**Hand-over after the visit to the coastal survey service**

The customer inspects cliffs, power lines and harbour walls from small boats and farm tracks. Their battery drones come home after half an hour. They want a gasoline unmanned helicopter that stays up for two hours, much of it in hover.

**Flight**
- Take-off mass 14 kg, including 3 kg of payload.
- Two hours in the air with that payload.
- The camera's stabiliser is set for a rotor at 1,550 rpm, so that is the flight speed.
- If the engine stops, the aircraft must come down under control.
- The engine must stop by hand on the ground, by command in the air, and by itself if the electronics fail.

**Size and ground**
- The rotor disc may be 2 m across at most: the boat's deck allows no more.
- Stowed by hand, without tools: 1.95 m long, 0.6 m wide, 0.7 m high.
- It lands on rough pasture and rock.

**What it must fit**
- Their camera: 0.4 kg with its video encoder, four M3 threads on a 38 mm circle, 9 to 30 V.
- Their starter wand: 6 mm hexagon, from above.
- Their chargers: 7.4 V lithium packs.

**Weather:** salt spray and dust. Electronics to IP64.

**Volume and money:** 30 a year. Build cost under €14,000 without the camera, and no more than €15,000 for all tooling.

**The maker:** a small aircraft and machine firm with its own assembly room. Its suppliers cast, forge, stamp, extrude, weld, turn, mill, print and grind, mould plastics and rubber, and cut, bend and form sheet and tube. Nobody in its circle supplies or lays up carbon laminate.

# The design

## What 14 kg asks of the rotor

Weight is 14 × 9.81 = 137 N. A 1.8 m disc (2.54 m²) needs √(137 / (2 × 1.225 × 2.54)) = 4.7 m/s of downwash, so 0.64 kW ideal and about 1.1 kW at 60% efficiency. A 2 m disc saves only 0.06 kW of the ideal figure and uses up the whole deck allowance. I take 1.8 m.

With tail rotor, generator and losses I count on 1.3 kW. At 0.7 kg/kWh, two hours burn 1.8 kg. Two 1.8 litre tanks hold 2.7 kg. A 29 cm³ two-stroke gives 2.2 kW at 11,400 rpm.

The mass budget is 14 − 3 − 2.7 + 0.4 = 8.7 kg, with the camera and its encoder aboard.

## Layout

| Choice | Taken | Rejected, and why |
|---|---|---|
| Rotors | One main, one tail | Coaxial pair: a second disc a tenth of a diameter higher makes 600 mm into 780, over the 700 limit |
| Landing gear | Three legs | Four legs rock on uneven rock. Three always stand, but tip more easily |
| Engine | Crankshaft upright, ahead of the mast | Crankshaft level: full power through a bevel stage |
| Tail drive | Shaft in the boom | Belt: at 5:1, a 16 mm tail pulley needs 80 mm at the mast, and both runs must squeeze into a 28.4 mm bore |
| Frame | Two plates, 50 mm apart, with blocks between | Casting: pattern and machining for 30 a year |

The tail shaft lies 1,107 mm behind the mast. Main tips reach 900 and tail tips come forward to 950, so 50 mm stays between the discs.

## From 11,400 to 1,550 rpm, and still turning when the engine stops

One spur stage of 88 and 12 teeth, module 1.5, gives 7.33:1, so the crankshaft turns at 11,370 rpm. The tooth force is 1.85 N·m / 9 mm = 206 N. Over an 18 mm face that is about 18 MPa at the root. Whether an acetal gear bears that for its life, warm and at 10.7 m/s, has to be worked out, then tested. One milled block holds both pinion bearings and a mast bearing, so a single piece sets the gear centres.

A centrifugal clutch lets the engine idle. A sprag freewheel rated at 17 N·m sits between gear and mast, against a peak of 13. The tail's crown gear is bolted to the mast beyond that freewheel, so the tail rotor keeps turning in autorotation.

Each of the two 5 mm cross bolts in the 12 mm mast sees 13 / 0.012 = 1.08 kN on each shear plane, or 55 MPa.

## A metre of shaft at 7,750 rpm

The drive tube is 7.94 × 0.9 mm aluminium. Held only at its ends it would whirl near 1,230 rpm. Three bearings on O-rings cut the longest span to about 244 mm. On rigid supports that would lift it to about 20,000 rpm; how much the O-rings take off has to be tested.

## Holding the blades

I estimate each main blade at 325 g. With its mass centre at 0.45 m it pulls 0.325 × 0.45 × 162.3² = 3.85 kN. The path is a 6 mm shoulder screw, the grip, an 8 × 16 mm thrust bearing, an M5 screw and the 8 mm spindle. The thrust bearing is the weak link, with a static safety of only about 1.2.

Hard acetal dampers carry the spindle in the hub. The O-rings behind them only centre it lengthwise.

Without carbon, each blade is two routed phenolic shells bonded round a steel spar. If the spar's 5.8 × 3 mm section took the whole pull, it would see 221 MPa. The spar also brings weight forward, against flutter. The blade bolts double as folding hinges.

## Torque at each control

| Axis | Needs | Has |
|---|---|---|
| Main rotor | 1,070 W / 162 rad/s = 6.6 N·m in hover | 12 N·m, peak 13 |
| Tail rotor | 12 / 1.107 = 11 N of thrust, about 0.2 N·m | Case-hardened mitre gears, about 30 N at the teeth; life to be tested |
| Collective | 2 N·m per blade (estimate) / 32 mm = 62 N per link | See below |
| Tail pitch | To be measured | 0.48 N·m per blade at rated servo torque |

The front servo's ball lies 40 mm ahead of the mast, so the right and left servos carry the collective load alone: 62 N × 18 mm = 1.1 N·m each. They are rated at 1.2 and peak at 3.2. That leaves under a tenth on an estimate, so the blade's moment must be worked out with the heavier spar, and stronger servos fitted if it grows. Cyclic loads come on top, and have to be tested. All five servos are alike, which means one spare.

## Materials and processes at 30 a year

| Pieces | Material | Process, and what it asks |
|---|---|---|
| Side frames, legs, bulkheads, fin | 7075-T6 | Laser-cut: flat shapes, rounded windows |
| Bearing blocks, clamps, feet | 6061-T6 | Milled from two sides, cross-drilled in a jig |
| Rotor hub, grips | 7075-T6 | Turned, then milled |
| Mast, spindle, tail shaft | 42CrMo4 | Hardened and ground |
| Pinion; main gear | 16MnCr5; acetal | Hobbed |
| Boom, braces | 6061-T6 | Sawn from drawn tube |
| Decks, blade shells, tail blades | Phenolic laminate | Routed, no mould |
| Canopy | ASA | Two halves formed from sheet, 2° draft, cemented |
| Tanks | HDPE | Rotationally moulded; one mould serves both sides |
| Fan shroud, nose cover, encoder hood, boom brackets | PA12 | Powder printed, no tool |
| Exhaust | Stainless 304 | Bent, spun and welded |

The tooling limit decides the blades and the printed pieces. Only the tanks, the canopy and the muffler's spun ends need forming tools of their own.

Engine, generator, servos, bearings, bevel gears, autopilot, modem and connectors are bought.

## Cooling, leads and three ways to stop

In hover no wind reaches the cylinder, so a fan on the flywheel blows through a shroud and between two side baffles.

A 17 V generator feeds the power board. A 7.4 V battery backs the flight supply. Its 6 Ah carry the converter's full 5 A for 6 / 5 = 1.2 hours, and four cells instead of six make up for the weight of its case. Leads that pass beside the gears are tied to the outside of the frames; the tail servo's lead runs under the boom. A fuel hose joins the two tanks, and the engine draws from the left one.

Servos, battery and video encoder lie outside the two sealed boxes, where open ones would miss IP64. The servos are bought to IP67, and the battery in a gasketed case with a sealed connector. A printed hood on a gasket covers the encoder, silicone sealant closes round its two leads, and the camera plate takes up its 3 W of heat.

The magneto is earthed by either of two separate leads. One goes to a button on the canopy. The other goes to a cut-off that closes unless the autopilot keeps pulsing it, so a command, a hung autopilot or a dead supply all stop the engine.

## Building and servicing it

1. Screw the blocks to the right side frame, with gears and mast in them.
2. Bring the engine in from below. The starter shaft centres the clutch before the mount is tightened.
3. Close the left frame; add base plate, power box and legs.
4. Fit swashplate and head, then the boom with its gearbox, and the tail rotor on that.
5. Fit exhaust, tanks, avionics box and payload ring, then canopy and blades.

The canopy comes off with four thumb screws and the stop button's connector.

## Check against the brief

| Target | Verdict |
|---|---|
| 14 kg with 3 kg for two hours | **Missed, narrowly.** I estimate 9.8 kg with camera and encoder, against the 8.7 budget. 3 kg leaves 1.6 kg of fuel, about 1¾ hours. Full tanks leave 1.9 kg of payload. The empty aircraft must lose 1.8 − 1.6 = 0.2 kg, another 0.2 to keep a tenth of the fuel in reserve, and what the other changes add, from frames, legs, decks, canopy and battery; whether they can spare that much has to be worked out, along with their strength |
| 1,550 rpm | Met by the gearing, at 11,370 engine rpm |
| Disc 2 m | Met: 1.8 m |
| Stowed size | Met: about 1,746 × 524 × 600 mm against 1,950 × 600 × 700, blades folded back by hand |
| Descent without engine | Freewheel and tail drive allow it; to be tested |
| Engine stop | Met in the circuit; to be tested. The canopy button lies 0.8 m inside the disc, out of safe reach while the rotor turns: a hand stop that works from outside it must be added |
| Rough ground | Three feet always bear; slope limit to be tested |
| Camera, starter, charger | Met: 38 mm circle, 12 to 17 V; 6.1 mm socket under a canopy hole; 7.4 V pack |
| IP64 | Boxes and their plugs, servos, the battery with its connector, and the encoder's hood are sealed for it; to be tested. The GNSS antenna, speed sensor and SMA sockets have no stated rating: sealed ones must be specified |
| Salt spray and dust | Not yet met: the gears at the mast run open and need a cover; to be tested with it |
| Cost | Not costed: the build must be priced against €14,000 and the tooling against €15,000 before release. Routed blades, laser-cut frames, printed brackets and like servos serve it |

Weak spots, all still open:
- Metal and phenolic cost about 1.1 kg. The table says what must come off.
- The main thrust bearings have little in hand. Larger ones must replace them, in wider grips and with spindle, end screws and washers to match; their static rating must be at least twice the blade's pull once its spar is heavier.
- I estimate flutter at 1,860 rpm, only a fifth above flight speed. The spar must put more weight in the nose: how much has to be worked out, then proved in a guarded spin test above the highest speed in autorotation. It adds to the pull on the bearings.
- The gears at the mast run open to dust. A cover for them isn't in the model yet, and has to be drawn.
- With the camera alone, the centre of mass lies about 36 mm behind the mast. About 1 kg more on the payload ring corrects it. With the full 3 kg it lies about as far ahead, (2.6 × 345 − 9.8 × 36 − 1.6 × 28) / 14 = 36 mm, and with the tanks run dry (2.6 × 345 − 9.8 × 36) / 12.4 = 44 mm; whether the cyclic control can trim that has to be worked out and tested. If it can't, part of the payload needs a mount nearer the mast, as the frame leaves the ring no room to move aft.

## Main blades not yet safe to fly

The model that follows has none of the changes still to come, above all larger thrust bearings, a heavier spar and a lighter airframe. Thrust bearings and spar hold up its release: until both are changed and tested, the rotor may reach flight speed only behind a guard. The weight must be put right, and the outside hand stop, gear cover and sealed parts added, before delivery.

design.py (build123d, millimetres) builds the pieces and their assembly, and ends with product, the parts list, where each made piece names the folder of its shop programs. Its other words: bodies: what moves as one, the first standing still; joins: how the copies of a body hold; joints: a tree, each at 0 in the pose drawn; loops: pins that close a linkage; couples: gears, screws, belts and cables; cables: drawn only; order: each copy with the way it comes from, and how far; show: about six seconds of the product at work; yearly: how many are made in a year; spec: the ratings, loads, sizes and flows of such a product; drives: what moves each axis; tools: tool points with their payload; balances: it walks, flies, swims or balances; tolerances: datums, sizes and fits that matter, by piece. Part 1 of 5:

FILE: design.py
"""A 14 kg gasoline unmanned helicopter on three legs. x forward, y to the left, z up; the mast stands on x = y = 0."""

import math
from bisect import bisect
from collections import defaultdict
from contextlib import contextmanager
from functools import cache
from itertools import accumulate

from build123d import *


# ---- Main lines
ROTOR_R, HEIGHT, HUB_Z = 900, 600, 573
BOOM_Z, BOOM_D, BOOM_WALL, TAIL_X = 335, 30, 0.8, -1107
BOOM_BORE, HOLDER_RING = BOOM_D - 2 * BOOM_WALL, (25, 2)  # the O-rings that hold the tail drive's bearings in it
TAIL_R, TAIL_HUB_Y = 157, -63
PITCH, TAIL_PITCH, TAIL_THROW = 4, 20, 25  # main and tail blades as parked, and the tail blades' pitch each way

# ---- Frame
GAP, FRAME_T, BASE_T, DECK = 50, 2, 3, 218  # between the side frames; their thickness; the base plate and its top face
EDGE_BREAK = 0.3  # on the cut edges of side frames, front legs and tank bearers, which are too long to tumble
PLATE, SIDE, BELLY = 2.5, GAP / 2 + FRAME_T, DECK - BASE_T  # rack, tray and fin are of PLATE
BAR, BAR_W, BAR_HOLES = 10, 7, 12  # height and width of a cross block, and the step of its three upright holes
RACK_Z, TRAY_Z = 372, 368
RACK_BARS, TRAY_BARS = (-200, -145), (120, 190)
REAR_HIP_X, HIP_BARS, FRONT_HIP_X, BEARER_X = -232, 16, 236, -116
FLOOR_BARS = (REAR_HIP_X - HIP_BARS, REAR_HIP_X + HIP_BARS, BEARER_X, FRONT_HIP_X)
BULKHEAD_X, BULKHEAD_BARS = 18, (DECK + BAR / 2, 392)  # a web under each mast block, down to a cross block
LOOM_Y, LOOM_WEB, LOOM_X, LOOM_Z = SIDE + 4.6, 14, -91, (305, 323)  # leads run outside the frames, down at x and forward at z
LOOM_TIES = ((LOOM_X, 350, 90), (LOOM_X, 326, 90), (-60, LOOM_Z[0], 0), (-5, LOOM_Z[0], 0), (42, LOOM_Z[1], 0), (82, LOOM_Z[1], 0), (170, LOOM_Z[1], 0))  # x, z, angle
CANOPY_POSTS, POST_LENGTH = ((-78, 375), (247, 288)), 60.5
SPACERS, SPACER_D = ((-106, 275), (205, 338)), 7
NOSE, NOSE_WALL = ((256.5, 242), (258.5, 289), (207, 364)), 1.5  # x, z of the cover between the frames' front edges
CLAMP_X, CLAMP_T, CLAMP_HOLES = (-236, -120), 12, 18
BEARER, BEARER_LENGTH, BEARER_HOLE_Y = 12, 316, 152

# ---- Legs
LEG_T, LEG_GAP, HIP_H, HIP_HOLES = 2.5, 34, 12, 23
REAR_FOOT_X, FRONT_FOOT_Y, FOOT_HOLES, FOOT_HOLE_Z = -449, 232, 6, 10
REAR_RUNGS = ((-274, 189), (-320, 139), (-378, 78), (-424, 30))  # x, z
FRONT_RUNGS, SHELF_RUNGS = ((77, 189), (203, 45)), ((147, 110), (113, 150))  # y, z
SHELF_Y, SHELF_Z, BULKHEAD_THREAD, SMA_PLUG = 76, 102, 13, 7  # of the antenna's socket; from its end to the plug's origin

# ---- Engine and gears
MAIN_MODULE, MAIN_TEETH, PINION_TEETH, SHIFT, BACKLASH = 1.5, 88, 12, 0.3, 0.14  # the pinion's shift, and the gear's the other way; straight teeth
MODULE, CROWN_TEETH, TAIL_PINION_TEETH, MITRE_TEETH = 1, 75, 15, 16
AZIMUTH, TAIL_AZIMUTH = -23.5 * 360 / CROWN_TEETH, 1.5 * 360 / MITRE_TEETH  # both rotors as parked, in teeth
CRANK_X = MAIN_MODULE * (MAIN_TEETH + PINION_TEETH) / 2
CYLINDER_Z, EXHAUST, INTAKE_X, PORT_Y, PORT_HOLES = 250, (152, 240), 165, 33, 17
MOUNT_X, MOUNT_T, MOUNT_H, MOUNT_SIDE_Z = 40, 10, 62, (232, 250, 268)
MOUNT_HOLES = [(y, z) for y in (-11, 11) for z in (241, 259)]
CASE_Z, FAN_Z, FAN_D, FAN_H, FAN_VANES = 226, 294, 64, 31, 12
SHROUD_WALL, SHROUD_Z, SCROLL, SCROLL_R, HOOD = 1.5, (-11, 20), (-2.2, -2.8), 39.5, (33.5, 122.5, 30.5, -15)  # from the fan: floor and roof; the scroll's centre; from, to, half width, hem
FINS, BAFFLE_T, BAFFLE_SCREWS = (42, 222), 1, ((58, -8), (112, -8))  # the first fin from the crankshaft, and the fins' lower edge; screws from the fan
FAN_SEAT = 11.5  # of the crank washer, over the fan's underside
KEYWAY = (3, 6.4)  # DIN 6885: width, and depth from the axis
CLUTCH_Z, CLUTCH_D, CLUTCH_H, CLUTCH_WEB, CLUTCH_HOLES = FAN_Z + FAN_H, 42, 13, 4.5, 11.5
BELL_Z, BELL_D, BELL_BORE, BELL_DEPTH, BELL_H = CLUTCH_Z + 0.5, 48, 45, CLUTCH_H + 1, 24
PINION_Z, GEAR_Z, GEAR_W, GEAR_WEB, GEAR_BOLTS = BELL_Z + BELL_DEPTH, 351, 18, 5, 24
CLUTCH_BLOCK_Z, CLUTCH_BLOCK_H, CLUTCH_WING, CLUTCH_BLOCK_HOLES = 372, 18, 14, 9
PINION_LENGTH, BUSH = CLUTCH_BLOCK_Z + CLUTCH_BLOCK_H + 3.6 - PINION_Z, 5
STARTER_Z, STARTER_CUP, STARTER_HEX, STARTER_FLOOR, STARTER_SCREWS, SHROUD_LUGS = 396, 18, 6.1, 11, 4, ((120, 322), (180, 322))
GENERATOR_H, GENERATOR_HOLES, STOP_LEAD, PLUG_LEAD_Z = 30, 19.5, (113.5, 277), 280.5  # where the leads leave the ignition coil
MAST_D, MAST_BORE, MAST_Z, MAST_TOP, MAST_THREAD, CROSS_BOLT = 12, 6.5, 305.5, 562, (8, 6.8, 13), 5  # thread: diameter, core, depth
MAST_BLOCK_Z, MAST_BLOCK_H, MAST_BLOCK_HOLES, GUIDE_X, GUIDE_T, GUIDE_ENTRY = (310, 442), 12, (-26, 12), -33, 8, 63
SLEEVE_Z, CROWN_BOLT_Z, FREEWHEEL_Z, FREEWHEEL_H = MAST_BLOCK_Z[0] + MAST_BLOCK_H, 331, 358, 11
FREEWHEEL_SEAT, FREEWHEEL_BORE = 15.04, 34.93  # these press fits slip at about three times the rotor's torque
SLEEVE_BORE = MAST_D + 0.03  # closes by 0.02 under the freewheel
COLLAR_H, COLLAR_DISC, MAGNET_R, CUT_OFF_Z, CUT_OFF_HOLES = 6, 3.5, 17.5, 269, 10
DRIVE_BLOCK_X, DRIVE_SPAN, DRIVE_BLOCK_HOLES, GEAR_SEAT, GEAR_SCREW, CUP_LENGTH, CUP_SLOT = -50, 22, (5, 17), 10.5, 3.5, 16, (2.1, 8)
DRIVE_D, DRIVE_WALL = 7.94, 0.9  # 5/16 in tube: it slides through 8 mm bearings, with room for retaining compound
DRIVE_FRONT, DRIVE_LENGTH, DRIVE_PIN, DRIVE_BEARINGS = -78, 985, 5, (-331, -575, -819)

SERVO_Z, HORN, SHORT_HORN, HORN_FACE, SERVO_THROW = 424, 18, 11, 15, 45
SERVO_HOLES = [(x, y) for x in (-34, 14) for y in (-5, 5)]  # standard servo, 48 x 10
SERVO_SPACER = 0.5  # washers under the lugs keep the cases of the right and left servos apart
ROD_STOP = 7.8  # a link's rod ends at least this far from each ball's centre
THROTTLE_SERVO, THROTTLE_LEVER, THROTTLE_Y = (122, 343), 14, 28.5
BALL_RISE, BALL_NECK, RADIUS_LINK = 5, 3.2, 18  # a link ball: centre over its foot, top over its centre
SWASH_Z, SWASH_R, INNER_R, INNER_Z, INNER_D = 478, 40, 22, 10, 36
SWASH_KEEPERS, GUIDE_ARM, GUIDE_PIN_SEAT = 20.8, 31, 6
DRIVER_Z, DRIVER_H, DRIVER_PIVOT, DRIVER_SIDE, FOLLOWER = 508, 11, -12, 10, 36
EYE, EYE_PLAY = 4, 0.05  # thickness of an eye that turns on a pivot bush, and its play each side
EYE_SEAT = EYE / 2 + EYE_PLAY

# ---- Head and blades
HUB_FOOT, HUB_TOP, HUB_BOLT_Z, HUB_FLAT = 534, 594, 539, 12.5
HUB_D, HUB_CHIN, HUB_FOOT_D, HUB_FOOT_FLAT, HUB_WAIST = 30, -13, 24, 10.5, 14
HUB_BORE, DAMPER_RING, DAMPER_STEP, DAMPER_SLEEVE = 13, (8, 3), 3.35, 4.2  # O-rings, the room for each, and half the sleeve between them
DAMPER_D = HUB_BORE - 0.1  # of the dampers' noses and their sleeve
GRIP_ROOT, GRIP_THRUST, GRIP_FORK, BLADE_BOLT, GRIP_END, GRIP_FACE = 17, 40, 62, 95, 106, 13
GRIP_D, GRIP_TAPER, FORK_D, GRIP_SIDE, GRIP_NOSE, GRIP_SLOT, ARM_SEAT = 22, 52, 29, 11.5, 10, 70, 10
SPINDLE_HALF, ARM_HOLES, PITCH_BALL = 51, (28, 36), (6, -32)
BLADE_ROOT, TAIL_BLADE_ROOT, BLADE_BUSH, TAIL_BUSH = 14, 8, (8, 6), (6, 4)  # bushes: outside and bore
FORK_GAP, TAIL_FORK_GAP = BLADE_ROOT + 0.1, TAIL_BLADE_ROOT + 0.1  # until the blade's bolt draws the cheeks in
# Sections from the bolt outward: station, leading edge, trailing edge, thickness, 0 for the root's oval to 1 for NACA 00xx
BLADE = ((-20, -19, 19, 18, 0), (22, -19, 19, 18, 0), (45, -18, 26, 14, 0.4), (100, -17, 49, 8.4, 1), (780, -17, 49, 8.4, 1), (797, -14, 49, 7, 1), (ROTOR_R - BLADE_BOLT, -4, 49, 4.4, 1))
BLADE_HOLLOW = (105, 778)  # from and to
BLADE_CELLS = ((-7, ((14, 3.2), (10, 3.3))), (15.2, ((44, 0.5), (41, 0.9), (37.5, 1.3), (34, 1.7), (30, 2.1), (26, 2.5), (22, 2.8))))  # front wall; rear edge and depth of each step
SPAR_Y, SPAR_T, SPAR_EYE, SPAR_KNEE, SPAR_PLAY = (-14.3, -8.5), 3, 17, 100, 0.1
TAIL_BOLT = 45
TAIL_BLADE = ((-12, -11.5, 11.5, 10.4, 0), (8, -11.5, 11.5, 10.4, 0), (14, -10.2, 14.5, 6.6, 0.5), (24, -9, 22, 4.2, 1), (TAIL_R - TAIL_BOLT, -9, 22, 2.8, 1))

# ---- Tail
CASE_R, CASE_HALF, CASE_BORE, CASE_NECK, CAP_HOLES, MITRE_BACK = 16, 13, 19, 30, 12.75, 16.5
CASE_SCREW_X, BOOM_SCREW_X, FIN_Y = 26, 48, CASE_HALF + 3
BOOM_FRONT, BOOM_REAR = -108, TAIL_X + CASE_NECK + 2
TAIL_GRIP_ROOT, TAIL_THRUST, TAIL_JOURNAL, TAIL_FORK, TAIL_GRIP_END, TAIL_GRIP_FACE, TAIL_FORK_D, TAIL_ARM = 8, 18, 27, 34, 52, 8.2, 19, 13
TAIL_GRIP_D, TAIL_ARM_T, TAIL_ARM_END = 15.5, 4, 3
GRIP_WASHER_D, GRIP_WASHER_T = 9, 1  # DIN 7349: a tail blade's whole pull hangs on its rim
CRANK_LONG, CRANK_SHORT, RING_OFFSET, RING_HALF = 25, 17, 10, 4  # arms of the bellcrank, and the slider's ring
RING_BALL = CASE_HALF + 0.5 + EYE_SEAT  # the bellcrank hangs under the case, on a washer
TAIL_SERVO, TAIL_SLEEVE, SLEEVE_BOSS = (-1008, 296), (-1040, -982), 18.5
BRACE_CLAMP_X, BRACE_REAR, BRACE_POST_EYE, BRACE_D, BRACE_EYE, BRIDGE_X = -852, (-850, 14, 308), 12, 8, 16, -592
EYE_D, EYE_T, EYE_FLAT, BRACE_SCREW = 10, 4, 16, 25
GPS_X, GPS_DECK, GPS_HOLES = -783, 353, 26
TIES_X, CABLE_WAY = (-928, -740, -698, -630, -548, -476, -393, -320), 315

# ---- Fuel and exhaust
TANK_X, TANK_Y, TANK_SIZE, TANK_EDGE, TANK_WALL, TANK_BUNG_Z, STRAP_X, STRAP_W = -28, 93, (216, 102, 98), 18, 1.5, 62, -14, 20
TANK_SEAM = 0.7
TANK_PAD, TANK_PADS_X, CLUNK_X = 2, (-92, 40), -50
TANK_Z = DECK + TANK_PAD
MUFFLER_Y, MUFFLER_Z, MUFFLER_D, MUFFLER_WALL, MUFFLER_X = -88, 166, 48, 0.5, (-146, 74)
HEADER_D, HEADER_WALL, HEADER_BEND, FLANGE_T, HANGER_X, HANGER_T = 18, 1, 23, 3, -35, 6
EXHAUST_GASKET = 0.5
OUTLET_D, OUTLET_LENGTH, OUTLET_DROP, OUTLET_SWING = 12, 88, 51, 19

# ---- Boxes and payload
DAMPER_H, AVIONICS_GASKET, POWER_GASKET, SQUEEZE = 12, 3, 2, 0.2
AVIONICS_X, AVIONICS, AVIONICS_H, AVIONICS_LID, AVIONICS_FEET, PORTS = -170, 94, 49, 25, 32, ((24, 16), (24, 33))
AVIONICS_SOCKETS, AERIAL_SOCKETS, PLUG = ((16, 36.5, 12), (0, 16, 12), (-14, 36.5, 16)), ((-16, 24), (6, 12), (22, 12)), 33  # y, z, size; x, z
PITOT_PORT, VENT_PORT, UNIT_SCREWS, BOX_WALL, BOX_FLOOR = (-25, 20), (6, 32), (16, 14), 1.6, 1.6  # y, z; x, z
LID_WALL = 2.2  # of both lids and the encoder's hood, and the width of their gaskets
POWER_X, POWER, POWER_H, POWER_LID, POWER_FEET, POWER_SOCKETS, SOCKET_Z = -171, 70, 36, 6, (20, 15), {"Supply": -10.5, "Power": 10.5}, 26
BOARD, BOARD_Z, BOARD_HOLES, LID_INSET = 63, 8, ((27.5, 17), (27.5, -17), (-27.5, 17), (-27.5, -17)), 4.5
RING_X, RING_R, RING_W, RING_T, RING_GAP, ISOLATOR_H = 345, 80, 10, 3, 7, 14
RING_FOOT_BOLTS, RING_BOLTS, PITOT_BOLT, ISOLATORS = (140, 158, 202, 220), (20, 80, 340), 280, (50, 110, 250, 310)
RING_TOP, BRACKET_T, BRACKET_SCREWS = DECK + 2 * RING_T + RING_GAP, 7, (231, 251)
CAMERA_X, CAMERA_PLATE_T, CAMERA_HOLES, CAMERA_TILT = 323, 2, 19, 88
CAMERA_Z = RING_TOP + ISOLATOR_H
BATTERY_X, BATTERY, BATTERY_PAD, AUTOPILOT, MODEM = 155, (74, 58, 38), 2, (30, 54, 36), (30, 54, 18)
ENCODER, ENCODER_X, HOOD_PLAY, HOOD_SCREWS, HOOD_LEADS = (36, 44, 26), 22, 1.5, (12, 29.5), ((-12, 19), (3.6, 17))  # x from the ring's centre; screws and leads (y, z) from the encoder's foot

# ---- Canopy. Rows: x, underside, top, half width, fullness. The rim is seen from the side: x, z, radius.
CANOPY = ((-130, 250, 472, 90, 3), (-60, 228, 479, 91.5, 3), (20, 197, 480, 93, 2.9), (100, 176, 473, 94, 2.8), (180, 155, 462, 93.5, 2.7),
          (250, 153, 445, 91, 2.7), (320, 170, 417, 85, 2.6), (380, 205, 383, 76, 2.6), (482, 249, 320, 55, 2.4))
CANOPY_NOSE, CANOPY_WALL, CANOPY_SHEET = 66, 1.6, 2
CANOPY_RIM = ((495, 260, 0), (446, 258, 20), (408, 284, 30), (258, 280, 14), (200, 220, 30), (84, 323, 30), (10, 323, 200), (-122, 364, 30), (-88, 422, 150), (-36, 466, 60), (56, 466, 11), (56, 510, 0), (495, 510, 0))
STARTER_HOLE, STARTER_HOLE_D = (CRANK_X, 485, 0), 14  # on the seam, for the starter wand
STOP_BUTTON, STOP_LEAN, STOP_D, STOP_GRIP = (-36, 376, 91.7), (0.8, 2), 22, 1.8  # x, z and the skin there; how it leans back and up; from its bezel to its nut
CANOPY_WINDOW = ((52, 396), (124, 378), (116, 337), (45, 356))

X, Y, Z = Vector(1, 0, 0), Vector(0, 1, 0), Vector(0, 0, 1)
BOTH = (-1, 1)
PITCHES = {2: 0.4, 2.5: 0.45, 3: 0.5, 4: 0.7, 5: 0.8, 6: 1}  # ISO metric coarse
CLEARANCE = {2.5: 2.9, 3: 3.4, 4: 4.5, 5: 5.5, 6: 6.6, 8: 9}
TIGHT, PRESS, BONDED = 0.01, 0.04, 0.02  # interference of a captive ball bearing and of a press fit; play for retaining compound
DIMPLE_D, DIMPLE, SET_SCREW = 3.1, 0.7, 3.05  # seat of an M3 x 4 set screw in a shaft, and the screw's top over that shaft
MAST_DIMPLE_D, MAST_SET_SCREW = 4.1, 3  # the same for M4 x 4
CUT, KEEP = Mode.SUBTRACT, Mode.INTERSECT


# ======== Features

def at(point, z=Z, x=None):
    """A place whose z points along z, and whose x lies as near to x as it can."""
    z = Vector(z).normalized()
    x = Vector(x) if x is not None else X if abs(z.X) < 0.9 else Y
    return Plane(Vector(point), x - z * x.dot(z), z).location


def polar(r, angle, z=0):
    return Vector(r * math.cos(math.radians(angle)), r * math.sin(math.radians(angle)), z)


def square(a, b=None):
    return [(i * a, j * (b or a)) for i in BOTH for j in BOTH]


def outline(corners, radius=0):
    """A face through corners (x, y) or (x, y, radius)."""
    points, bends = [Vector(c[0], c[1]) for c in corners], []
    for k, b in enumerate(points):
        r = corners[k][2] if len(corners[k]) > 2 else radius
        u, v = (points[k - 1] - b).normalized(), (points[(k + 1) % len(points)] - b).normalized()
        half = math.radians(u.get_angle(v)) / 2
        bends.append((b + u * (r / math.tan(half)), b + (u + v).normalized() * (r / math.sin(half) - r), b + v * (r / math.tan(half))) if r else (b,))
    edges = []
    for bend, following in zip(bends, bends[1:] + bends[:1]):
        if len(bend) > 1:
            edges.append(Edge.make_three_point_arc(*bend))
        if (bend[-1] - following[0]).length > 1e-6:
            edges.append(Edge.make_line(bend[-1], following[0]))
    return Face(Wire(edges))


def window(x0, y0, x1, y1, radius):
    return outline([(x0, y0), (x1, y0), (x1, y1), (x0, y1)], radius)


def mirrored(half):
    """Corners on the +y side, followed by their mirror images."""
    return [*half, *[(c[0], -c[1], *c[2:]) for c in reversed(half) if c[1]]]


def discs(points, d, mode=Mode.ADD):
    with Locations(*points):
        Circle(d / 2, mode=mode)


def round_roots(sketch, radius):
    """Rounds a sketch's sharp inside corners, as a cutter leaves them."""
    face = sketch.face()
    roots = [v for v in face.vertices() if sum(face.is_inside(Vector(v) + polar(0.05, 30 * k + 7)) for k in range(12)) > 6]
    if roots:
        fillet(roots, radius)


def slab(face, z0, z1, mode=Mode.ADD, plane=Plane.XY):
    """Extrudes a flat shape from z0 to z1 over a plane."""
    for f in face.faces():
        add(Solid.extrude(plane.offset(z0) * f, plane.z_dir * (z1 - z0)), mode=mode)


def block(x0, x1, y0, y1, z0, z1, mode=Mode.ADD):
    with Locations((x0, y0, z0)):
        Box(x1 - x0, y1 - y0, z1 - z0, align=Align.MIN, mode=mode)


def peg(points, along, d, length, mode=Mode.ADD):
    with Locations(*[at(p, along) for p in points]):
        Cylinder(d / 2, length, align=(Align.CENTER, Align.CENTER, Align.MIN), mode=mode)


def turn(profile, edge=0.3, place=Location(), mode=Mode.ADD):
    """Revolves a profile of (diameter, z) or (diameter, z, radius) about z; square outer edges get a chamfer."""
    points = [Vector(p[0] / 2, p[1]) for p in profile]
    hand = math.copysign(1, sum(a.cross(b).Z for a, b in zip(points, points[1:] + points[:1])))
    corners = []
    for k, b in enumerate(points):
        u, v = points[k - 1] - b, points[(k + 1) % len(points)] - b
        if edge and b.X and len(profile[k]) == 2 and abs(u.dot(v)) < 1e-6 and v.cross(u).Z * hand > 0 and min(u.length, v.length) > 2.9 * edge:
            corners += [tuple(b + w.normalized() * edge)[:2] for w in (u, v)]
        else:
            corners.append((b.X, b.Y, *profile[k][2:]))
    add(place * Solid.revolve(Plane.XZ * outline(corners), 360, Axis.Z), mode=mode)


def tube(outer, inner, z0, z1, edge=0):
    turn([(inner, z0), (outer, z0), (outer, z1), (inner, z1)], edge)


def drill(points, along, d, depth, lead=0):
    """Holes from each point along a direction, with a lead-in chamfer."""
    for p in points:
        mouth = [(d + 2 * lead, 0), (d, lead)] if lead else [(d, 0)]
        turn([(0, 0), *mouth, (d, depth), (0, depth)], 0, at(p, along), CUT)


def tap(points, along, d, depth):
    """Blind threads: the core hole runs three pitches further and ends in the drill's point."""
    core, floor = d - PITCHES[d], depth + 3 * PITCHES[d]
    for p in points:
        turn([(0, 0), (d, 0), (d, depth), (core, depth), (core, floor), (0, floor + 0.3 * core)], 0, at(p, along), CUT)


def dimple(seats, d=DIMPLE_D):
    """Seats for set screws, as a drill's point leaves them: where each lies, and its way in."""
    for p, along in seats:
        turn([(0, 0), (d, 0), (d, DIMPLE), (0, DIMPLE + 0.3 * d)], 0, at(p, along), CUT)


def tap_ends(points, d=3, depth=7, width=GAP):
    """Threads in both ends of a piece that lies between two plates; points are (x, z)."""
    for side in BOTH:
        tap([(x, side * width / 2, z) for x, z in points], -side * Y, d, depth)


def flank(teeth, backlash=BACKLASH, steps=4, module=MODULE, shift=0):
    """One flank of an involute tooth from root to tip: radius, and angle from the tooth's middle."""
    pitch, involute = module * teeth / 2, lambda a: math.tan(a) - a
    base, root, tip = pitch * math.cos(math.radians(20)), pitch - (1.25 - shift) * module, pitch + (1 + shift) * module
    half = (module * (math.pi / 2 + 2 * shift * math.tan(math.radians(20))) - backlash) / (2 * pitch) + involute(math.radians(20))
    radii = [max(base, root) + (tip - max(base, root)) * k / (steps - 1) for k in range(steps)]
    return [(r, math.degrees(half - involute(math.acos(min(base / r, 1))))) for r in [root] * (root < base) + radii]


def spur(teeth, shift):
    """The outline of a spur gear with a tooth on +x."""
    rows, edges = flank(teeth, BACKLASH, 3, MAIN_MODULE, shift), []
    for k in range(teeth):
        up, down, after = ([polar(r, 360 * n / teeth + s * a) for r, a in rows] for n, s in ((k, -1), (k, 1), (k + 1, -1)))
        edges += [Edge.make_three_point_arc(*side[-3:]) for side in (up, down)]
        edges += [Edge.make_line(*side[:2]) for side in (up, down) if len(rows) > 3]
        edges += [Edge.make_line(up[-1], down[-1]), Edge.make_line(down[0], after[0])]
    return Face(Wire(edges))


def bevel(teeth, mate, width, hub):
    """A straight bevel gear with its apex at the origin and a tooth on +x; hub is its profile from the heel's root round to the toe's."""
    cone = math.atan2(teeth, mate)
    distance, virtual = MODULE * teeth / 2 / math.sin(cone), teeth / math.cos(cone)
    toward, toe = Vector(math.cos(cone), 0, -math.sin(cone)), 1 - width / distance
    heel = Vector(math.sin(cone), 0, math.cos(cone)) * distance
    rows = flank(virtual, 0.14, 4)
    rows = [(rows[0][0] - 0.4, rows[0][1]), *rows[1:]]
    points = [heel + toward * (p.X - MODULE * virtual / 2) + Y * p.Y for p in [polar(r, -a) for r, a in rows] + [polar(r, a) for r, a in rows[::-1]]]
    root = heel - toward * 1.25 * MODULE
    turn([(2 * root.X * toe, root.Z * toe), (2 * root.X, root.Z), *hub], 0)
    tooth = Solid.make_loft([Wire.make_polygon([p * f for p in points]) for f in (toe + 0.003, 0.997)], True)
    with PolarLocations(0, teeth):
        add(tooth)


def foil(station, nose, tail, thickness, blend, half=False):
    """A blade's section: an oval at the root, a symmetric NACA section with a blunt trailing edge further out."""
    upper = []
    for k in range(17):
        s = 1 - math.cos(math.pi * k / 32)
        naca = 5 * (0.2969 * math.sqrt(s) - 0.126 * s - 0.3516 * s ** 2 + 0.2843 * s ** 3 - 0.1015 * s ** 4)
        oval = 0.5 * (1 - abs(2 * s - 1) ** 2.6) ** (1 / 2.2)
        upper.append((nose + s * (tail - nose), thickness * (blend * naca + (1 - blend) * oval) + 0.35 * s))
    points = [Vector(station, y, z) for y, z in upper[::-1]] + [Vector(station, y, -z) for y, z in upper[1:]]
    skin, heel = Edge.make_spline(points, parameters=list(range(len(points)))), Vector(station, tail, 0)
    if half:
        return Wire([skin.trim(0, 0.5), Edge.make_line(points[16], heel), Edge.make_line(heel, points[0])])
    return Wire([skin, Edge.make_line(points[-1], points[0])])


def shell_section(x, y0, y1, high, n):
    """Half a superellipse across x, from y0 to y1, with 2 degrees of draft."""
    y, half, lean = (y0 + y1) / 2, (y1 - y0) / 2, 0.035 * high
    turns = [k * math.pi / 400 for k in range(401)]
    rise = [abs(math.sin(t)) ** (2 / n) if 0 < k < 400 else 0 for k, t in enumerate(turns)]
    fine = [Vector(x, y + (half - lean * r) * math.copysign(abs(math.cos(t)) ** (2 / n), math.cos(t)), high * r) for t, r in zip(turns, rise)]
    run = [0, *accumulate((b - a).length for a, b in zip(fine, fine[1:]))]
    spots = [(bisect(run, s := run[-1] * k / 14) - 1, s) for k in range(1, 14)]
    points = [fine[0], *(fine[i] + (fine[i + 1] - fine[i]) * ((s - run[i]) / (run[i + 1] - run[i])) for i, s in spots), fine[-1]]
    ways = [Vector(0, -lean, way * high).normalized() * (run[-1] / 14) for way in (1, -1)]
    return Wire([Edge.make_spline(points, ways, parameters=list(range(15)), scale=False), Edge.make_line(points[-1], points[0])])


def even(rows, count=34):
    """Rows at even steps, on curves that pass through the given ones and never overshoot them."""
    steps = [math.hypot(b[0] - a[0], max(abs(v - u) for u, v in zip(a[1:4], b[1:4]))) for a, b in zip(rows, rows[1:])]
    rates = [[(v - u) / h for u, v in zip(a, b)] for a, b, h in zip(rows, rows[1:], steps)]
    slopes = [rates[0], *([2 * p * q / (p + q) if p * q > 0 else 0 for p, q in zip(a, b)] for a, b in zip(rates, rates[1:])), rates[-1]]
    out = []
    for i in range(count):
        s, k = i * sum(steps) / (count - 1), 0
        while k < len(steps) - 1 and s > steps[k]:
            s, k = s - steps[k], k + 1
        t, h = s / steps[k], steps[k]
        out.append([(1 + 2 * t) * (1 - t) ** 2 * a + t * (1 - t) ** 2 * h * p + t * t * (3 - 2 * t) * b + t * t * (t - 1) * h * q for a, b, p, q in zip(rows[k], rows[k + 1], slopes[k], slopes[k + 1])])
    return out


@cache
def canopy_body(wall=0):
    """The right half of the canopy's skin as a solid, x forward, y up, z outward; with a wall, the room inside it."""
    rows, (before, tip) = list(CANOPY[:-1]), CANOPY[-2:]
    for f in (1, 0.97, 0.93, 0.85, 0.75, 0.62, 0.48, 0.34, 0.2, 0.1):  # the last stretch closes as a dome
        share = 1 - CANOPY_NOSE * (1 - math.sqrt(1 - f * f)) / (tip[0] - before[0])
        x, y0, y1, high, n = (a + (b - a) * share for a, b in zip(before, tip))
        rows.append((x, (y0 + y1 + (y0 - y1) * f) / 2, (y0 + y1 + (y1 - y0) * f) / 2, high * f, n))
    rows, sections = even(rows), []
    for k, (x, y0, y1, high, n) in enumerate(rows):
        a, b = rows[max(k - 1, 0)], rows[min(k + 1, len(rows) - 1)]
        slope = [math.atan2(abs(b[i] - a[i]), b[0] - a[0]) for i in (1, 2, 3)]
        back = wall * math.sin(slope[1])
        inset = [(wall - back * math.sin(s)) / max(math.cos(s), 0.3) for s in slope]
        sink = bool(wall)  # the room runs 1 past the parting and the open end
        sections.append(Pos(0, 0, -sink) * shell_section(x - back - sink * (k == 0), y0 + inset[0], y1 - inset[1], high - inset[2] + sink, n))
    return Solid.make_loft(sections)


# ======== Linkages as parked

def knee(a, b, first, second):
    """Where a link of length first from a meets one of length second from b, in a plane, left of the line a to b."""
    span = (b - a).length
    along, u = (first ** 2 - second ** 2 + span ** 2) / (2 * span), (b - a).normalized()
    return a + u * along + Z.cross(u) * math.sqrt(first ** 2 - along ** 2)


def slider_shift(pitch):
    return TAIL_ARM * math.sin(math.radians(pitch))


def tail_horn_angle(pitch):
    return math.degrees(math.asin(slider_shift(pitch) * CRANK_SHORT / CRANK_LONG / SHORT_HORN))


ELBOW = knee(Vector(DRIVER_PIVOT, DRIVER_Z + DRIVER_H / 2), Vector(INNER_R, SWASH_Z + INNER_Z), FOLLOWER, RADIUS_LINK)  # radius, z
YOKE_DROP = slider_shift(TAIL_PITCH) + math.sqrt(RADIUS_LINK ** 2 - (TAIL_ARM * (1 - math.cos(math.radians(TAIL_PITCH)))) ** 2)
RING_Y = TAIL_HUB_Y + YOKE_DROP + RING_OFFSET
CRANK_ANGLE = -math.degrees(math.asin(slider_shift(TAIL_PITCH) / CRANK_LONG))
CRANK_PIVOT = Vector(TAIL_X, RING_Y, BOOM_Z - RING_BALL) + polar(CRANK_LONG, CRANK_ANGLE)
BRACE_SPAN = Vector(BEARER_X - BRACE_REAR[0], BEARER_HOLE_Y - BRACE_REAR[1])
BRACE_YAW = math.degrees(math.atan2(BRACE_SPAN.Y, BRACE_SPAN.X) + math.asin(6 / BRACE_SPAN.length))  # the front eye lies 6 outside its post
BRACE_RUN = Vector(BEARER_X, BEARER_HOLE_Y, DECK + BRACE_POST_EYE) + polar(6, BRACE_YAW + 90) - Vector(BRACE_REAR)
BRACE_LENGTH = BRACE_RUN.length - 2 * BRACE_EYE
CAP_SCREWS = [tuple(polar(CAP_HOLES, a))[:2] for a in (60, 180, 300)]
FRAME_SERVOS = (((-HORN, SERVO_Z), 90), ((SWASH_R + HORN, SERVO_Z), 90), (THROTTLE_SERVO, 180))  # shaft, and the way to its near lug


# ======== Plates. The shop has no carbon laminate: frames and legs are 7075, which is as stiff, and the decks phenolic laminate

def mast_block_screws(z):
    return [(x, z + MAST_BLOCK_H / 2) for x in MAST_BLOCK_HOLES]


# x and z of the M3 screws in each side frame, by what they hold
FRAME_SCREWS = {"floor": [(x, DECK + BAR / 2) for x in FLOOR_BARS], "decks": [*[(x, RACK_Z - BAR / 2) for x in RACK_BARS], *[(x, TRAY_Z - BAR / 2) for x in TRAY_BARS]], "spacers": SPACERS,
                "boom": [(x, BOOM_Z + s * CLAMP_HOLES) for x in CLAMP_X for s in BOTH], "mast": [hole for z in MAST_BLOCK_Z for hole in mast_block_screws(z)],
                "clutch": [(x, CLUTCH_BLOCK_Z + CLUTCH_WING / 2) for x in (MAST_BLOCK_HOLES[1], CRANK_X - CLUTCH_BLOCK_HOLES, CRANK_X + CLUTCH_BLOCK_HOLES)],
                "tail drive": [(DRIVE_BLOCK_X - x, BOOM_Z) for x in DRIVE_BLOCK_HOLES], "bulkheads": [(BULKHEAD_X - BAR / 2, z) for z in BULKHEAD_BARS]}


def frame_screws():
    return [hole for holes in FRAME_SCREWS.values() for hole in holes]


def make_side_frame():
    """x forward, y up from the floor."""
    with BuildPart() as part:
        with BuildSketch():
            add(outline([(-255, DECK, 2), (50, DECK, 2), (50, 282, 3), (33, 282, 3), (33, 316, 3), (205, 316, 12), (216, 290, 12), (216, DECK, 2), (257, DECK, 2), (260, 290, 14), (206, TRAY_Z, 10),
                         (104, TRAY_Z, 8), (78, 456, 10), (-38, 456, 10), (-98, RACK_Z, 12), (-255, RACK_Z, 3)]))
            sill, low, high, lane = DECK + DAMPER_H - 6, LOOM_Z[0] - LOOM_WEB / 2, LOOM_Z[1] + LOOM_WEB / 2, LOOM_WEB / 2
            add(outline([(-243, 230, 5), (-210.5, 230, 2), (-210.5, sill, 2), (-126, sill, 5), (-126, 308, 7), (-243, 308, 7)]), mode=CUT)  # rear bay; the power box has 6 of travel
            add(window(-98, 228, 20, low, 12), mode=CUT)
            add(outline([(-66, 372), (-66, GEAR_Z - 3), (-33, GEAR_Z - 3), (-33, 325), (33, 325), (33, GEAR_Z - 3), (66, GEAR_Z - 3), (66, 372)], 3), mode=CUT)  # gears
            for truss in ([(-226, 325), (-184, 358), (-226, 358)], [(-214, 318), (-150, 318), (-168, 355)], [(-140, 318), (-128, 318), (-128, 358), (-158, 358)], [(-72, 384), (-35, 384), (-35, 437)],
                          [(221, 298), (244, 298), (214, 341)]):
                add(outline(truss, 3), mode=CUT)
            for corners in ((-113, 314, LOOM_X - lane, 362), (LOOM_X + lane, 314, -75, 362), (-119, 234, -105, 266), (-2, 399, 42, 438), (73, high, 92, 364), (163, high, 196, 356), (223, 243, 252, 279)):
                add(window(*corners, 3), mode=CUT)
            for x, z, _ in LOOM_TIES[2:-2]:
                with Locations((x, z + lane + 1.4)):
                    SlotOverall(7.2, 2.8, mode=CUT)
            add(window(BATTERY_X - 13, TRAY_Z - 2.5, BATTERY_X + 13, TRAY_Z + 5, 2), mode=CUT)  # battery strap
            for shaft, angle in FRAME_SERVOS:
                with Locations(Location(shaft, angle)):
                    add(window(-30.3, -10.3, 10.3, 10.3, 1.6), mode=CUT)
                    discs(SERVO_HOLES, CLEARANCE[3], CUT)
            discs([*frame_screws(), *CANOPY_POSTS, *SHROUD_LUGS, *[(x, RING_TOP + BRACKET_T / 2) for x in BRACKET_SCREWS]], CLEARANCE[3], CUT)
            discs([(MOUNT_X, z) for z in MOUNT_SIDE_Z], CLEARANCE[4], CUT)
        extrude(amount=FRAME_T)
    return part.part


def bulkhead(level, windows, holes=()):
    """Keeps the side frames from leaning; x across, y up from the floor."""
    low, high = BULKHEAD_BARS[level], MAST_BLOCK_Z[level] + MAST_BLOCK_H / 2
    with BuildPart() as part:
        with BuildSketch():
            add(window(0.5 - GAP / 2, low - 4.5, GAP / 2 - 0.5, high + 5, 3))
            for z0, z1 in windows:
                add(window(-16, z0, 16, z1, 5), mode=CUT)
            discs([*[(s * BAR_HOLES, z) for z in (low, high) for s in BOTH], *holes], CLEARANCE[3], CUT)
        extrude(amount=FRAME_T)
    return part.part


def make_lower_bulkhead():
    return bulkhead(0, ((231, 260), (278, 308)), [(s * CUT_OFF_HOLES, CUT_OFF_Z) for s in BOTH])


def make_tower_bulkhead():
    return bulkhead(1, ((401, 439),))


def make_base_plate():
    """Carries the frames, both tanks and the payload ring."""
    with BuildPart() as part:
        with BuildSketch():
            add(outline(mirrored([(268, 22, 6), (294, 50, 4), (284, 62, 4), (225, 36, 20), (100, 40, 12), (84, 80, 12), (84, 158, 22), (-130, 158, 6), (-130, 38, 10), (-260, 32, 6)])))
            discs([(CRANK_X, 0)], 50, CUT)  # generator
            add(window(116, -17, 206, 17, 8), mode=CUT)  # cooling air leaves here
            add(window(-104, -18, 28, 18, 8), mode=CUT)
            add(window(POWER_X - 12, -19, POWER_X + 12, 19, 8), mode=CUT)
            for side in BOTH:
                for x0, x1 in ((-84, -48), (-20, 30), (50, 74)):
                    add(window(x0, side * 94 - 43, x1, side * 94 + 43, 8), mode=CUT)
                for y in (TANK_Y - TANK_SIZE[1] / 2 - 0.75, TANK_Y + TANK_SIZE[1] / 2 + 0.75):
                    with Locations((STRAP_X, side * y)):
                        SlotOverall(STRAP_W + 0.8, 3.2, mode=CUT)
            discs([*[(x, s * BAR_HOLES) for x in (*FLOOR_BARS, MOUNT_X) for s in BOTH], *[(x, s * BEARER_HOLE_Y) for x in (BEARER_X, MOUNT_X) for s in BOTH],
                   *[(POWER_X + x, y) for x, y in square(*POWER_FEET)], *[X * RING_X + polar(RING_R, a) for a in RING_FOOT_BOLTS]], CLEARANCE[3], CUT)
        extrude(amount=BASE_T)
        drill([(HANGER_X, MUFFLER_Y + s * 6, BASE_T) for s in BOTH], -Z, CLEARANCE[3], BASE_T, 1.7)
    return part.part


def make_rack():
    with BuildPart() as part:
        with BuildSketch():
            add(window(-82, -60, 68, 60, 8))
            for x0, x1 in ((-74, -44), (-22, 17), (42, 60)):
                for y0, y1 in ((-52, -20), (20, 52)):
                    add(window(x0, y0, x1, y1, 5), mode=CUT)
            add(window(-20, -13, 15, 13, 5), mode=CUT)
            discs([*square(AVIONICS_FEET), *[(x - AVIONICS_X, s * BAR_HOLES) for x in RACK_BARS for s in BOTH]], CLEARANCE[3], CUT)
        extrude(amount=PLATE)
    return part.part


def make_front_tray():
    with BuildPart() as part:
        with BuildSketch():
            add(window(-42, -58, 58, 58, 6))
            for side in BOTH:
                add(window(-35, side * 44 - 7, -18, side * 44 + 7, 4), mode=CUT)
                add(window(18, side * 44 - 7, 50, side * 44 + 7, 4), mode=CUT)
                with Locations((0, side * (BATTERY[1] / 2 + 0.75))):
                    SlotOverall(STRAP_W + 0.8, 3.2, mode=CUT)
        extrude(amount=PLATE)
        drill([(x - BATTERY_X, s * BAR_HOLES, PLATE) for x in TRAY_BARS for s in BOTH], -Z, CLEARANCE[3], PLATE, 1.7)
    return part.part


def make_front_legs():
    """One side plate of both front legs; x across, y up."""
    half = [(68, BELLY, 6), (FRONT_FOOT_Y + 2, 19, 8), (FRONT_FOOT_Y + 12, 14, 3), (FRONT_FOOT_Y + 12, 5, 2), (FRONT_FOOT_Y - 12, 5, 3), (FRONT_FOOT_Y - 13, 16, 8), (71, 181, 30), (38, 192, 30)]
    with BuildPart() as part:
        with BuildSketch():
            add(outline([*half, *[(-x, y, r) for x, y, r in half[::-1]]]))
            holes = [(HIP_HOLES, BELLY - HIP_H / 2), *FRONT_RUNGS, *SHELF_RUNGS, *[(FRONT_FOOT_Y + s * FOOT_HOLES, FOOT_HOLE_Z) for s in BOTH]]
            discs([(s * x, y) for x, y in holes for s in BOTH], CLEARANCE[3], CUT)
        extrude(amount=LEG_T)
    return part.part


def make_rear_leg():
    """x forward, y up."""
    with BuildPart() as part:
        with BuildSketch():
            add(outline([(REAR_HIP_X + 29, BELLY, 2), (REAR_HIP_X + 29, 203, 4), (-256, 190, 30), (REAR_FOOT_X + 18, 14, 8), (REAR_FOOT_X + 12, 5, 3), (REAR_FOOT_X - 12, 5, 2), (REAR_FOOT_X - 12, 14, 3), (REAR_FOOT_X + 5, 19, 8), (-260, BELLY, 8)]))
            discs([*REAR_RUNGS, *[(REAR_HIP_X + s * HIP_HOLES, BELLY - HIP_H / 2) for s in BOTH], *[(REAR_FOOT_X + s * FOOT_HOLES, FOOT_HOLE_Z) for s in BOTH]], CLEARANCE[3], CUT)
        extrude(amount=LEG_T)
    return part.part


def make_fin():
    """An open fin and tail guard round the tail shaft; x forward, y up."""
    with BuildPart() as part:
        with BuildSketch():
            add(outline([(-32, 60, 3), (12, 46, 60), (60, 12, 10), (60, -36, 40), (-26, -204, 14), (-46, -213, 5), (-52, -203, 4), (-35, -194, 8), (-3, -22, 6), (-17, -12, 12), (-17, 12, 12), (-4, 20, 6)]))
            add(outline([(-15, 47, 1.6), (11, 18, 4), (40, 16, 2), (8, 39, 50)]), mode=CUT)
            add(outline([(10, -20, 4), (52, -20, 6), (46, -40, 30), (-23, -184, 1.6)]), mode=CUT)
            Circle(9.25, mode=CUT)
            discs([*CAP_SCREWS, (-43, -205)], CLEARANCE[2.5], CUT)
        extrude(amount=PLATE)
    return part.part


# ======== Frame fittings

def make_cross_block():
    with BuildPart() as part:
        Box(BAR_W, GAP, BAR)
        drill([(0, k * BAR_HOLES, BAR / 2) for k in (-1, 0, 1)], -Z, 3, BAR)
        tap_ends([(0, 0)])
    return part.part


def post(d, length):
    """A round spacer, M3 in both ends."""
    with BuildPart() as part:
        tube(d, 0, 0, length, 0.3)
        tap([(0, 0, 0)], Z, 3, 8.5)
        tap([(0, 0, length)], -Z, 3, 8.5)
    return part.part


def make_frame_spacer():
    return post(SPACER_D, GAP)


def make_nose_cover():
    """Shuts the front of the frame, and hangs on two frame spacers; the spark plug's cap stands in its slot."""
    half, eyes = GAP / 2 - 0.1, (CANOPY_POSTS[1], SPACERS[1])
    with BuildPart() as part:
        foot, bend, top = NOSE
        slab(outline([foot, (*bend, 14), top, (top[0] - 1.2 * NOSE_WALL, top[1]), (bend[0] - NOSE_WALL, bend[1] - 0.4, 14 - NOSE_WALL), (foot[0] - NOSE_WALL, foot[1])]), -half, half, plane=Plane.XZ)
        for (x, z), reach in zip(eyes, (9.6, 19.8)):
            for side in BOTH:
                peg([(x, side * half, z)], -side * Y, SPACER_D + 4, 4)
                slab(outline([(x, z - 2), (x + reach + 1, z - 2), (x + reach - 1, z + 1), (x, z + 1)]), side * half, side * (half - 4), plane=Plane.XZ)
        drill([(x, -half, z) for x, z in eyes], Y, SPACER_D + 0.2, 2 * half)
        slab(window(-11, foot[1] - 10, 11, CYLINDER_Z + 14, 8), 250, 265, CUT, Plane.YZ)
        slab(window(-7, 322, 7, 356, 4), 205, 245, CUT, Plane.YZ)
    return part.part


def make_rung():
    return post(6, LEG_GAP)


def make_canopy_post():
    return post(8, POST_LENGTH)


def make_ring_spacer():
    with BuildPart() as part:
        tube(7, CLEARANCE[3], 0, RING_GAP, 0.3)
    return part.part


def make_nut_strip():
    with BuildPart() as part:
        slab(window(-3, -9, 3, 9, 1.5), 0, 5)
        drill([(0, y, 5) for y in (-5, 5)], -Z, 3, 5)
    return part.part


def make_tank_bearer():
    with BuildPart() as part:
        Box(BEARER, BEARER_LENGTH, BEARER)
        Box(BEARER - 2, BEARER_LENGTH, BEARER - 2, mode=CUT)
        chamfer(part.faces().filter_by(Axis.Y).edges(), EDGE_BREAK)
        holes = [(0, s * y, 0) for y in (BAR_HOLES, BEARER_HOLE_Y) for s in BOTH]
        drill(holes, Z, CLEARANCE[3], BEARER / 2)
        drill([(x, y, -BEARER / 2) for x, y, _ in holes], Z, 6.5, BEARER / 2, EDGE_BREAK)  # the screws' heads pass, and bear on the top wall
    return part.part


def make_hip_block():
    """Two screws hold it at the front; at the rear, where it takes the leg's moment, four."""
    end = HIP_HOLES + 4.5
    with BuildPart() as part:
        with BuildSketch():
            add(window(-end, -LEG_GAP / 2, end, LEG_GAP / 2, 2))
            add(window(-8, -13, 8, 13, 3.5), mode=CUT)
            with PolarLocations(0, 2):
                add(window(17, -5, end + 5, 5, 3.5), mode=CUT)
            discs([*[(s * BAR_HOLES, 0) for s in BOTH], *square(HIP_BARS, BAR_HOLES)], CLEARANCE[3], CUT)
        extrude(amount=HIP_H)
        tap_ends([(s * HIP_HOLES, HIP_H / 2) for s in BOTH], depth=8.5, width=LEG_GAP)
    return part.part


def make_foot():
    """The toe points to +x."""
    half = LEG_GAP / 2 + LEG_T
    with BuildPart() as part:
        slab(outline(mirrored([(30, half, 12), (-14, half, 4)])), 0, 4.5)
        for side in BOTH:
            slab(window(-10, side * 5, 10, side * LEG_GAP / 2, 2), 4.5, 14)
        drill([(21, 0, 4.5)], -Z, 5.5, 4.5)  # for a ground peg
        tap_ends([(s * FOOT_HOLES, FOOT_HOLE_Z) for s in BOTH], depth=8.5, width=LEG_GAP)
    return part.part


def make_antenna_bracket():
    """Sits between a front leg's plates like a rung; y points inboard."""
    (y0, z0), (y1, z1) = SHELF_RUNGS
    reach, drop, rungs = y0 - SHELF_Y, SHELF_Z - z0, [(-LEG_GAP / 2, 0, 0), (-LEG_GAP / 2, y0 - y1, z1 - z0)]
    with BuildPart() as part:
        peg(rungs, X, 9, LEG_GAP)
        slab(outline([(0, 3.5), (reach - 8, drop + 4), (reach - 8, drop - 2), (0, -3.5)]), -11, 11, plane=Plane.YZ)
        slab(window(-32, reach - 11, 32, reach + 11, 6), drop - 2, drop + 2)
        slab(outline([(reach - 24, drop + 1), (reach - 14, drop + 1), (y0 - y1 + 3.5, z1 - z0), (y0 - y1 - 3.5, z1 - z0)]), -4, 4, plane=Plane.YZ)  # stay
        drill(rungs, X, CLEARANCE[3], LEG_GAP)
        drill([(0, reach, drop + 2)], -Z, 6.5, 4)  # SMA bulkhead
    return part.part

# ======== Engine and transmission

def make_engine_mount():
    """x across, y up from the base plate, z forward."""
    with BuildPart() as part:
        with BuildSketch():
            add(window(-GAP / 2, 0, GAP / 2, MOUNT_H, 1.5))
            add(window(-6, 6, 6, MOUNT_H - 6, 4), mode=CUT)
        extrude(amount=MOUNT_T)
        drill([(y, z - DECK, MOUNT_T) for y, z in MOUNT_HOLES], -Z, CLEARANCE[5], MOUNT_T)
        for side in BOTH:
            tap([(side * GAP / 2, z - DECK, MOUNT_T / 2) for z in MOUNT_SIDE_Z], -side * X, 4, 9.2)
            tap([(side * BAR_HOLES, 0, MOUNT_T / 2)], Y, 3, 7.5)
    return part.part


def make_cooling_fan():
    with BuildPart() as part:
        tube(FAN_D, 0, 0, 2.5)
        tube(30, 0, 0, FAN_H)
        with PolarLocations(0, FAN_VANES):
            add(Solid.extrude(outline([(22, 1), (22.5, -0.7), (FAN_D / 2 - 0.8, 2.4), (FAN_D / 2 - 1.3, 4.1)]), Z * (SHROUD_Z[1] - SHROUD_WALL - 1)))
        drill([(0, 0, FAN_H)], -Z, 14, FAN_H - FAN_SEAT, 0.4)  # crank screw, and pilot of the clutch
        drill([(0, 0, FAN_H)], -Z, 10, FAN_H)
        block(0, KEYWAY[1], -KEYWAY[0] / 2, KEYWAY[0] / 2, 0, FAN_SEAT, CUT)
        tap([(0, s * CLUTCH_HOLES, FAN_H) for s in BOTH], -Z, 4, 9)
    return part.part


def make_crank_washer():
    with BuildPart() as part:
        tube(13.5, CLEARANCE[6], 0, 3, 0.3)
    return part.part


def make_clutch():
    """Two shoes on thin roots, which swing out against the liner. Their free ends lead, so that friction presses them on."""
    with BuildPart() as part:
        with BuildSketch():
            Circle(CLUTCH_D / 2)
            with PolarLocations(0, 2):
                add(outline([(7.2, 24), (7.2, -16.2, 2.1), (11.5, -16.2, 2.1), (11.5, 24)]), mode=CUT)
        extrude(amount=CLUTCH_H)
        for s in BOTH:
            drill([(0, s * CLUTCH_HOLES, CLUTCH_H)], -Z, CLEARANCE[4], CLUTCH_H)
            drill([(0, s * CLUTCH_HOLES, CLUTCH_H)], -Z, 8, CLUTCH_H - CLUTCH_WEB)
        peg([(0, 0, 0)], -Z, 13.97, 3)  # pilot in the fan
        drill([(0, 0, CLUTCH_H)], -Z, 5, CLUTCH_H + 3, 0.3)
    return part.part


def starter_dimples():
    return [((s * 2.49, 0, STARTER_Z + STARTER_SCREWS - CLUTCH_Z), -s * X) for s in BOTH]


def make_starter_shaft():
    top = STARTER_Z + 8 - CLUTCH_Z
    with BuildPart() as part:
        turn([(0, -3), (5.03, -3), (5.03, CLUTCH_H), (4.98, CLUTCH_H), (4.98, top), (0, top)])
        dimple(starter_dimples())
    return part.part


def make_starter_cup():
    """Takes the 6 mm hexagon of a starter wand."""
    with BuildPart() as part:
        turn([(5, 0), (12, 0), (12, STARTER_CUP), (6, STARTER_CUP), (6, 8), (5, 8)])
        with BuildSketch(Plane.XY.offset(STARTER_FLOOR)):
            RegularPolygon(STARTER_HEX / 2, 6, major_radius=False)
        extrude(amount=STARTER_CUP - STARTER_FLOOR, mode=CUT)
        drill([(6, 0, STARTER_SCREWS)], -X, 3, 12)
    return part.part


def make_clutch_bell():
    with BuildPart() as part:
        turn([(BELL_BORE, 0), (BELL_D, 0), (BELL_D, BELL_DEPTH + 2.5), (20, BELL_DEPTH + 2.5), (20, BELL_H), (12, BELL_H), (12, BELL_DEPTH), (BELL_BORE, BELL_DEPTH)])
        drill([(10, 0, BELL_H - 4)], -X, 4, 10)
    return part.part


def make_clutch_liner():
    with BuildPart() as part:
        tube(BELL_BORE - 0.05, CLUTCH_D + 0.2, 0, BELL_DEPTH - 1, 0.3)
    return part.part


def make_pinion():
    seat, teeth, journal = BELL_H - BELL_DEPTH, GEAR_Z - 1 - PINION_Z, CLUTCH_BLOCK_Z - PINION_Z
    end, clip, top = teeth + GEAR_W + 2, journal + CLUTCH_BLOCK_H + 0.1, PINION_LENGTH
    with BuildPart() as part:  # a bush in each end guides the starter shaft
        turn([(6, 0), (12.03, 0), (12.03, seat), (14, seat), (14, end), (12.8, end + 1), (12.8, journal), (10, journal), (10, clip), (8, clip), (8, clip + 1.05), (10, clip + 1.05), (10, top),
              (6, top), (6, top - BUSH), (5.5, top - BUSH), (5.5, BUSH), (6, BUSH)])
        slab(spur(PINION_TEETH, SHIFT) - Face(Wire.make_circle(5)), teeth, end)
    return part.part


def make_clutch_block():
    """Two 6900 bearings of the pinion and a 6901 of the mast: this one piece sets the gears' centres and bears their force. Origin on the pinion.
    The upper 6900 is pressed in; the lower one comes on the pinion, and slides into a bonded seat."""
    wing, lug = 14, MAST_BLOCK_HOLES[1] - CRANK_X
    with BuildPart() as part:
        with BuildSketch():
            add(outline(mirrored([(wing, GAP / 2, 1.5), (-wing, GAP / 2, 1.5), (-wing, 15, 4.2), (lug + 4.5, 15, 4.2), (lug + 4.5, GAP / 2, 1.5), (lug - 4.5, GAP / 2, 1.5), (lug - 4.5, 15, 4.2), (-CRANK_X - 15, 15, 14)])))
            add(window(17 - CRANK_X, -10.5, -15, 10.5, 6), mode=CUT)
        extrude(amount=CLUTCH_WING)
        peg([(0, 0, 0)], Z, 27, CLUTCH_BLOCK_H)
        drill([(0, 0, CLUTCH_BLOCK_H)], -Z, 19.5, CLUTCH_BLOCK_H)
        drill([(0, 0, CLUTCH_BLOCK_H)], -Z, 22 - TIGHT, 6, 0.4)
        drill([(0, 0, 0)], Z, 22 + BONDED, 6, 0.4)
        drill([(-CRANK_X, 0, CLUTCH_WING)], -Z, 21, CLUTCH_WING)
        drill([(-CRANK_X, 0, CLUTCH_WING)], -Z, 24 + BONDED, 6, 0.4)
        tap_ends([(x - CRANK_X, CLUTCH_WING / 2) for x, _ in FRAME_SCREWS["clutch"]])
    return part.part


def make_fan_shroud():
    """A scroll round the fan, whose floor the flywheel closes, and a hood that leads the air down into the cylinder's fins; origin on the crankshaft."""
    (floor, roof), (rear, front, half, hem), mouth = SHROUD_Z, HOOD, SCROLL[1] - SCROLL_R
    with BuildPart() as part:
        for wall, mode in ((0, Mode.ADD), (SHROUD_WALL, CUT)):
            with BuildSketch(Plane.XY.offset(floor + wall)):
                discs([SCROLL], 2 * (SCROLL_R - wall))
                add(outline([(SCROLL[0], mouth + wall), (25 - wall / 4, mouth + wall), (46, 1.2 * wall - half + 1), (46, 24 - wall), (SCROLL[0], 24 - wall)]))
            extrude(amount=roof - floor - 2 * wall, mode=mode)
            slab(window(rear + wall, wall - half, front - wall, half - wall, 4 - wall), hem + wall, roof - wall, mode)
        block(FINS[0] + 1, front - SHROUD_WALL, SHROUD_WALL - half, half - SHROUD_WALL, hem, floor, CUT)  # outlet
        block(rear + SHROUD_WALL, FINS[0] + 2, -15, 15, hem, floor, CUT)  # ignition coil
        drill([(0, 0, roof)], -Z, 52, SHROUD_WALL, 1)  # inlet
        drill([(0, 0, floor)], Z, FAN_D + 1.5, SHROUD_WALL)
        slab(window(-2.5, hem - 5, 2.5, PLUG_LEAD_Z - FAN_Z + 2.5, 2.4), front - 2, front, CUT, Plane.YZ)
        for side in BOTH:
            seats = [(x, side * half, z) for x, z in BAFFLE_SCREWS]
            peg(seats, -side * Y, 6.5, 10)
            drill(seats, -side * Y, 2.3, 10)
        for x, z in SHROUD_LUGS:
            block(x - CRANK_X - 4, x - CRANK_X + 4, -GAP / 2, GAP / 2, roof - 1, z - FAN_Z + 4)
            for side in BOTH:
                drill([(x - CRANK_X, side * GAP / 2, z - FAN_Z)], -side * Y, 2.3, 9)
    return part.part


def baffle(port, width, height):
    """Hangs from the shroud beside the fins, and keeps the air between them; x forward and y up from the fan. A window passes the port's boss."""
    x, z, low, top = port[0] - CRANK_X, port[1] - FAN_Z, FINS[1] - FAN_Z, BAFFLE_SCREWS[0][1] + 4.5
    with BuildPart() as part:
        with BuildSketch():
            add(outline([(FINS[0], low), (HOOD[1], low), (HOOD[1], top), (FINS[0] + 11, top), (FINS[0], HOOD[3] + 1)], 2))
            add(window(x - width, z - height, x + width, z + height, 1), mode=CUT)
            discs(BAFFLE_SCREWS, CLEARANCE[3], CUT)
        extrude(amount=BAFFLE_T)
    return part.part


def make_exhaust_baffle():
    return baffle(EXHAUST, 24, 13)


def make_intake_baffle():
    return baffle((INTAKE_X, CYLINDER_Z), 13, 23)


def make_mast_block():
    """A 6901 bearing above, and a seat for a 51101 thrust bearing below."""
    with BuildPart() as part:
        with BuildSketch():
            add(window(GUIDE_X, -GAP / 2, BULKHEAD_X, GAP / 2, 1.5))
            for side in BOTH:
                add(window(-20.5, side * 24 - 6, 6.5, side * 24 + 6, 3.5), mode=CUT)
        extrude(amount=MAST_BLOCK_H)
        drill([(0, 0, MAST_BLOCK_H)], -Z, 21, MAST_BLOCK_H)
        drill([(0, 0, MAST_BLOCK_H)], -Z, 24 + BONDED, 6, 0.4)
        drill([(0, 0, 0)], Z, 26, 4.5, 0.4)
        tap_ends([(x, MAST_BLOCK_H / 2) for x in MAST_BLOCK_HOLES])
        tap([(GUIDE_X, s * 7, MAST_BLOCK_H / 2) for s in BOTH], X, 3, 7.5)
        tap([(BULKHEAD_X, s * BAR_HOLES, MAST_BLOCK_H / 2) for s in BOTH], -X, 3, 7)
        tap([(-MAGNET_R, 0, 0)], Z, 3, 7)  # rotor speed sensor
    return part.part


def mast_blank():
    with BuildPart() as part:
        tube(MAST_D - 0.02, MAST_BORE, 0, MAST_TOP - MAST_Z, 0.5)
    return part.part


def mast_dimples():
    """Sets the swash driver's height and phase."""
    return [((0, 0.01 - MAST_D / 2, DRIVER_Z + DRIVER_H / 2 - MAST_Z), Y)]


def make_mast():
    d, core, depth = MAST_THREAD
    with BuildPart() as part:
        add(mast_blank())
        drill([(0, 0, 0)], Z, d, depth)
        turn([(0, 0), (core, 0), (core, depth + 4), (0, depth + 4 + 0.3 * core)], 0, mode=CUT)
        drill([(MAST_D / 2, 0, z - MAST_Z) for z in (CROWN_BOLT_Z, HUB_BOLT_Z)], -X, CROSS_BOLT, MAST_D)
        dimple(mast_dimples(), MAST_DIMPLE_D)
    return part.part


def make_mast_collar():
    """Carries the rotor's lift into the thrust bearing. Its magnets turn with the mast, so the speed is read in autorotation too."""
    bore, rim = CLEARANCE[MAST_THREAD[0]], 2 * MAGNET_R + 8
    with BuildPart() as part:
        turn([(bore, 0), (rim, 0), (rim, COLLAR_DISC), (22, COLLAR_DISC), (22, COLLAR_H), (bore, COLLAR_H)], 0.5)
        drill([(s * MAGNET_R, 0, COLLAR_DISC) for s in BOTH], -Z, 4.1, 2)
    return part.part
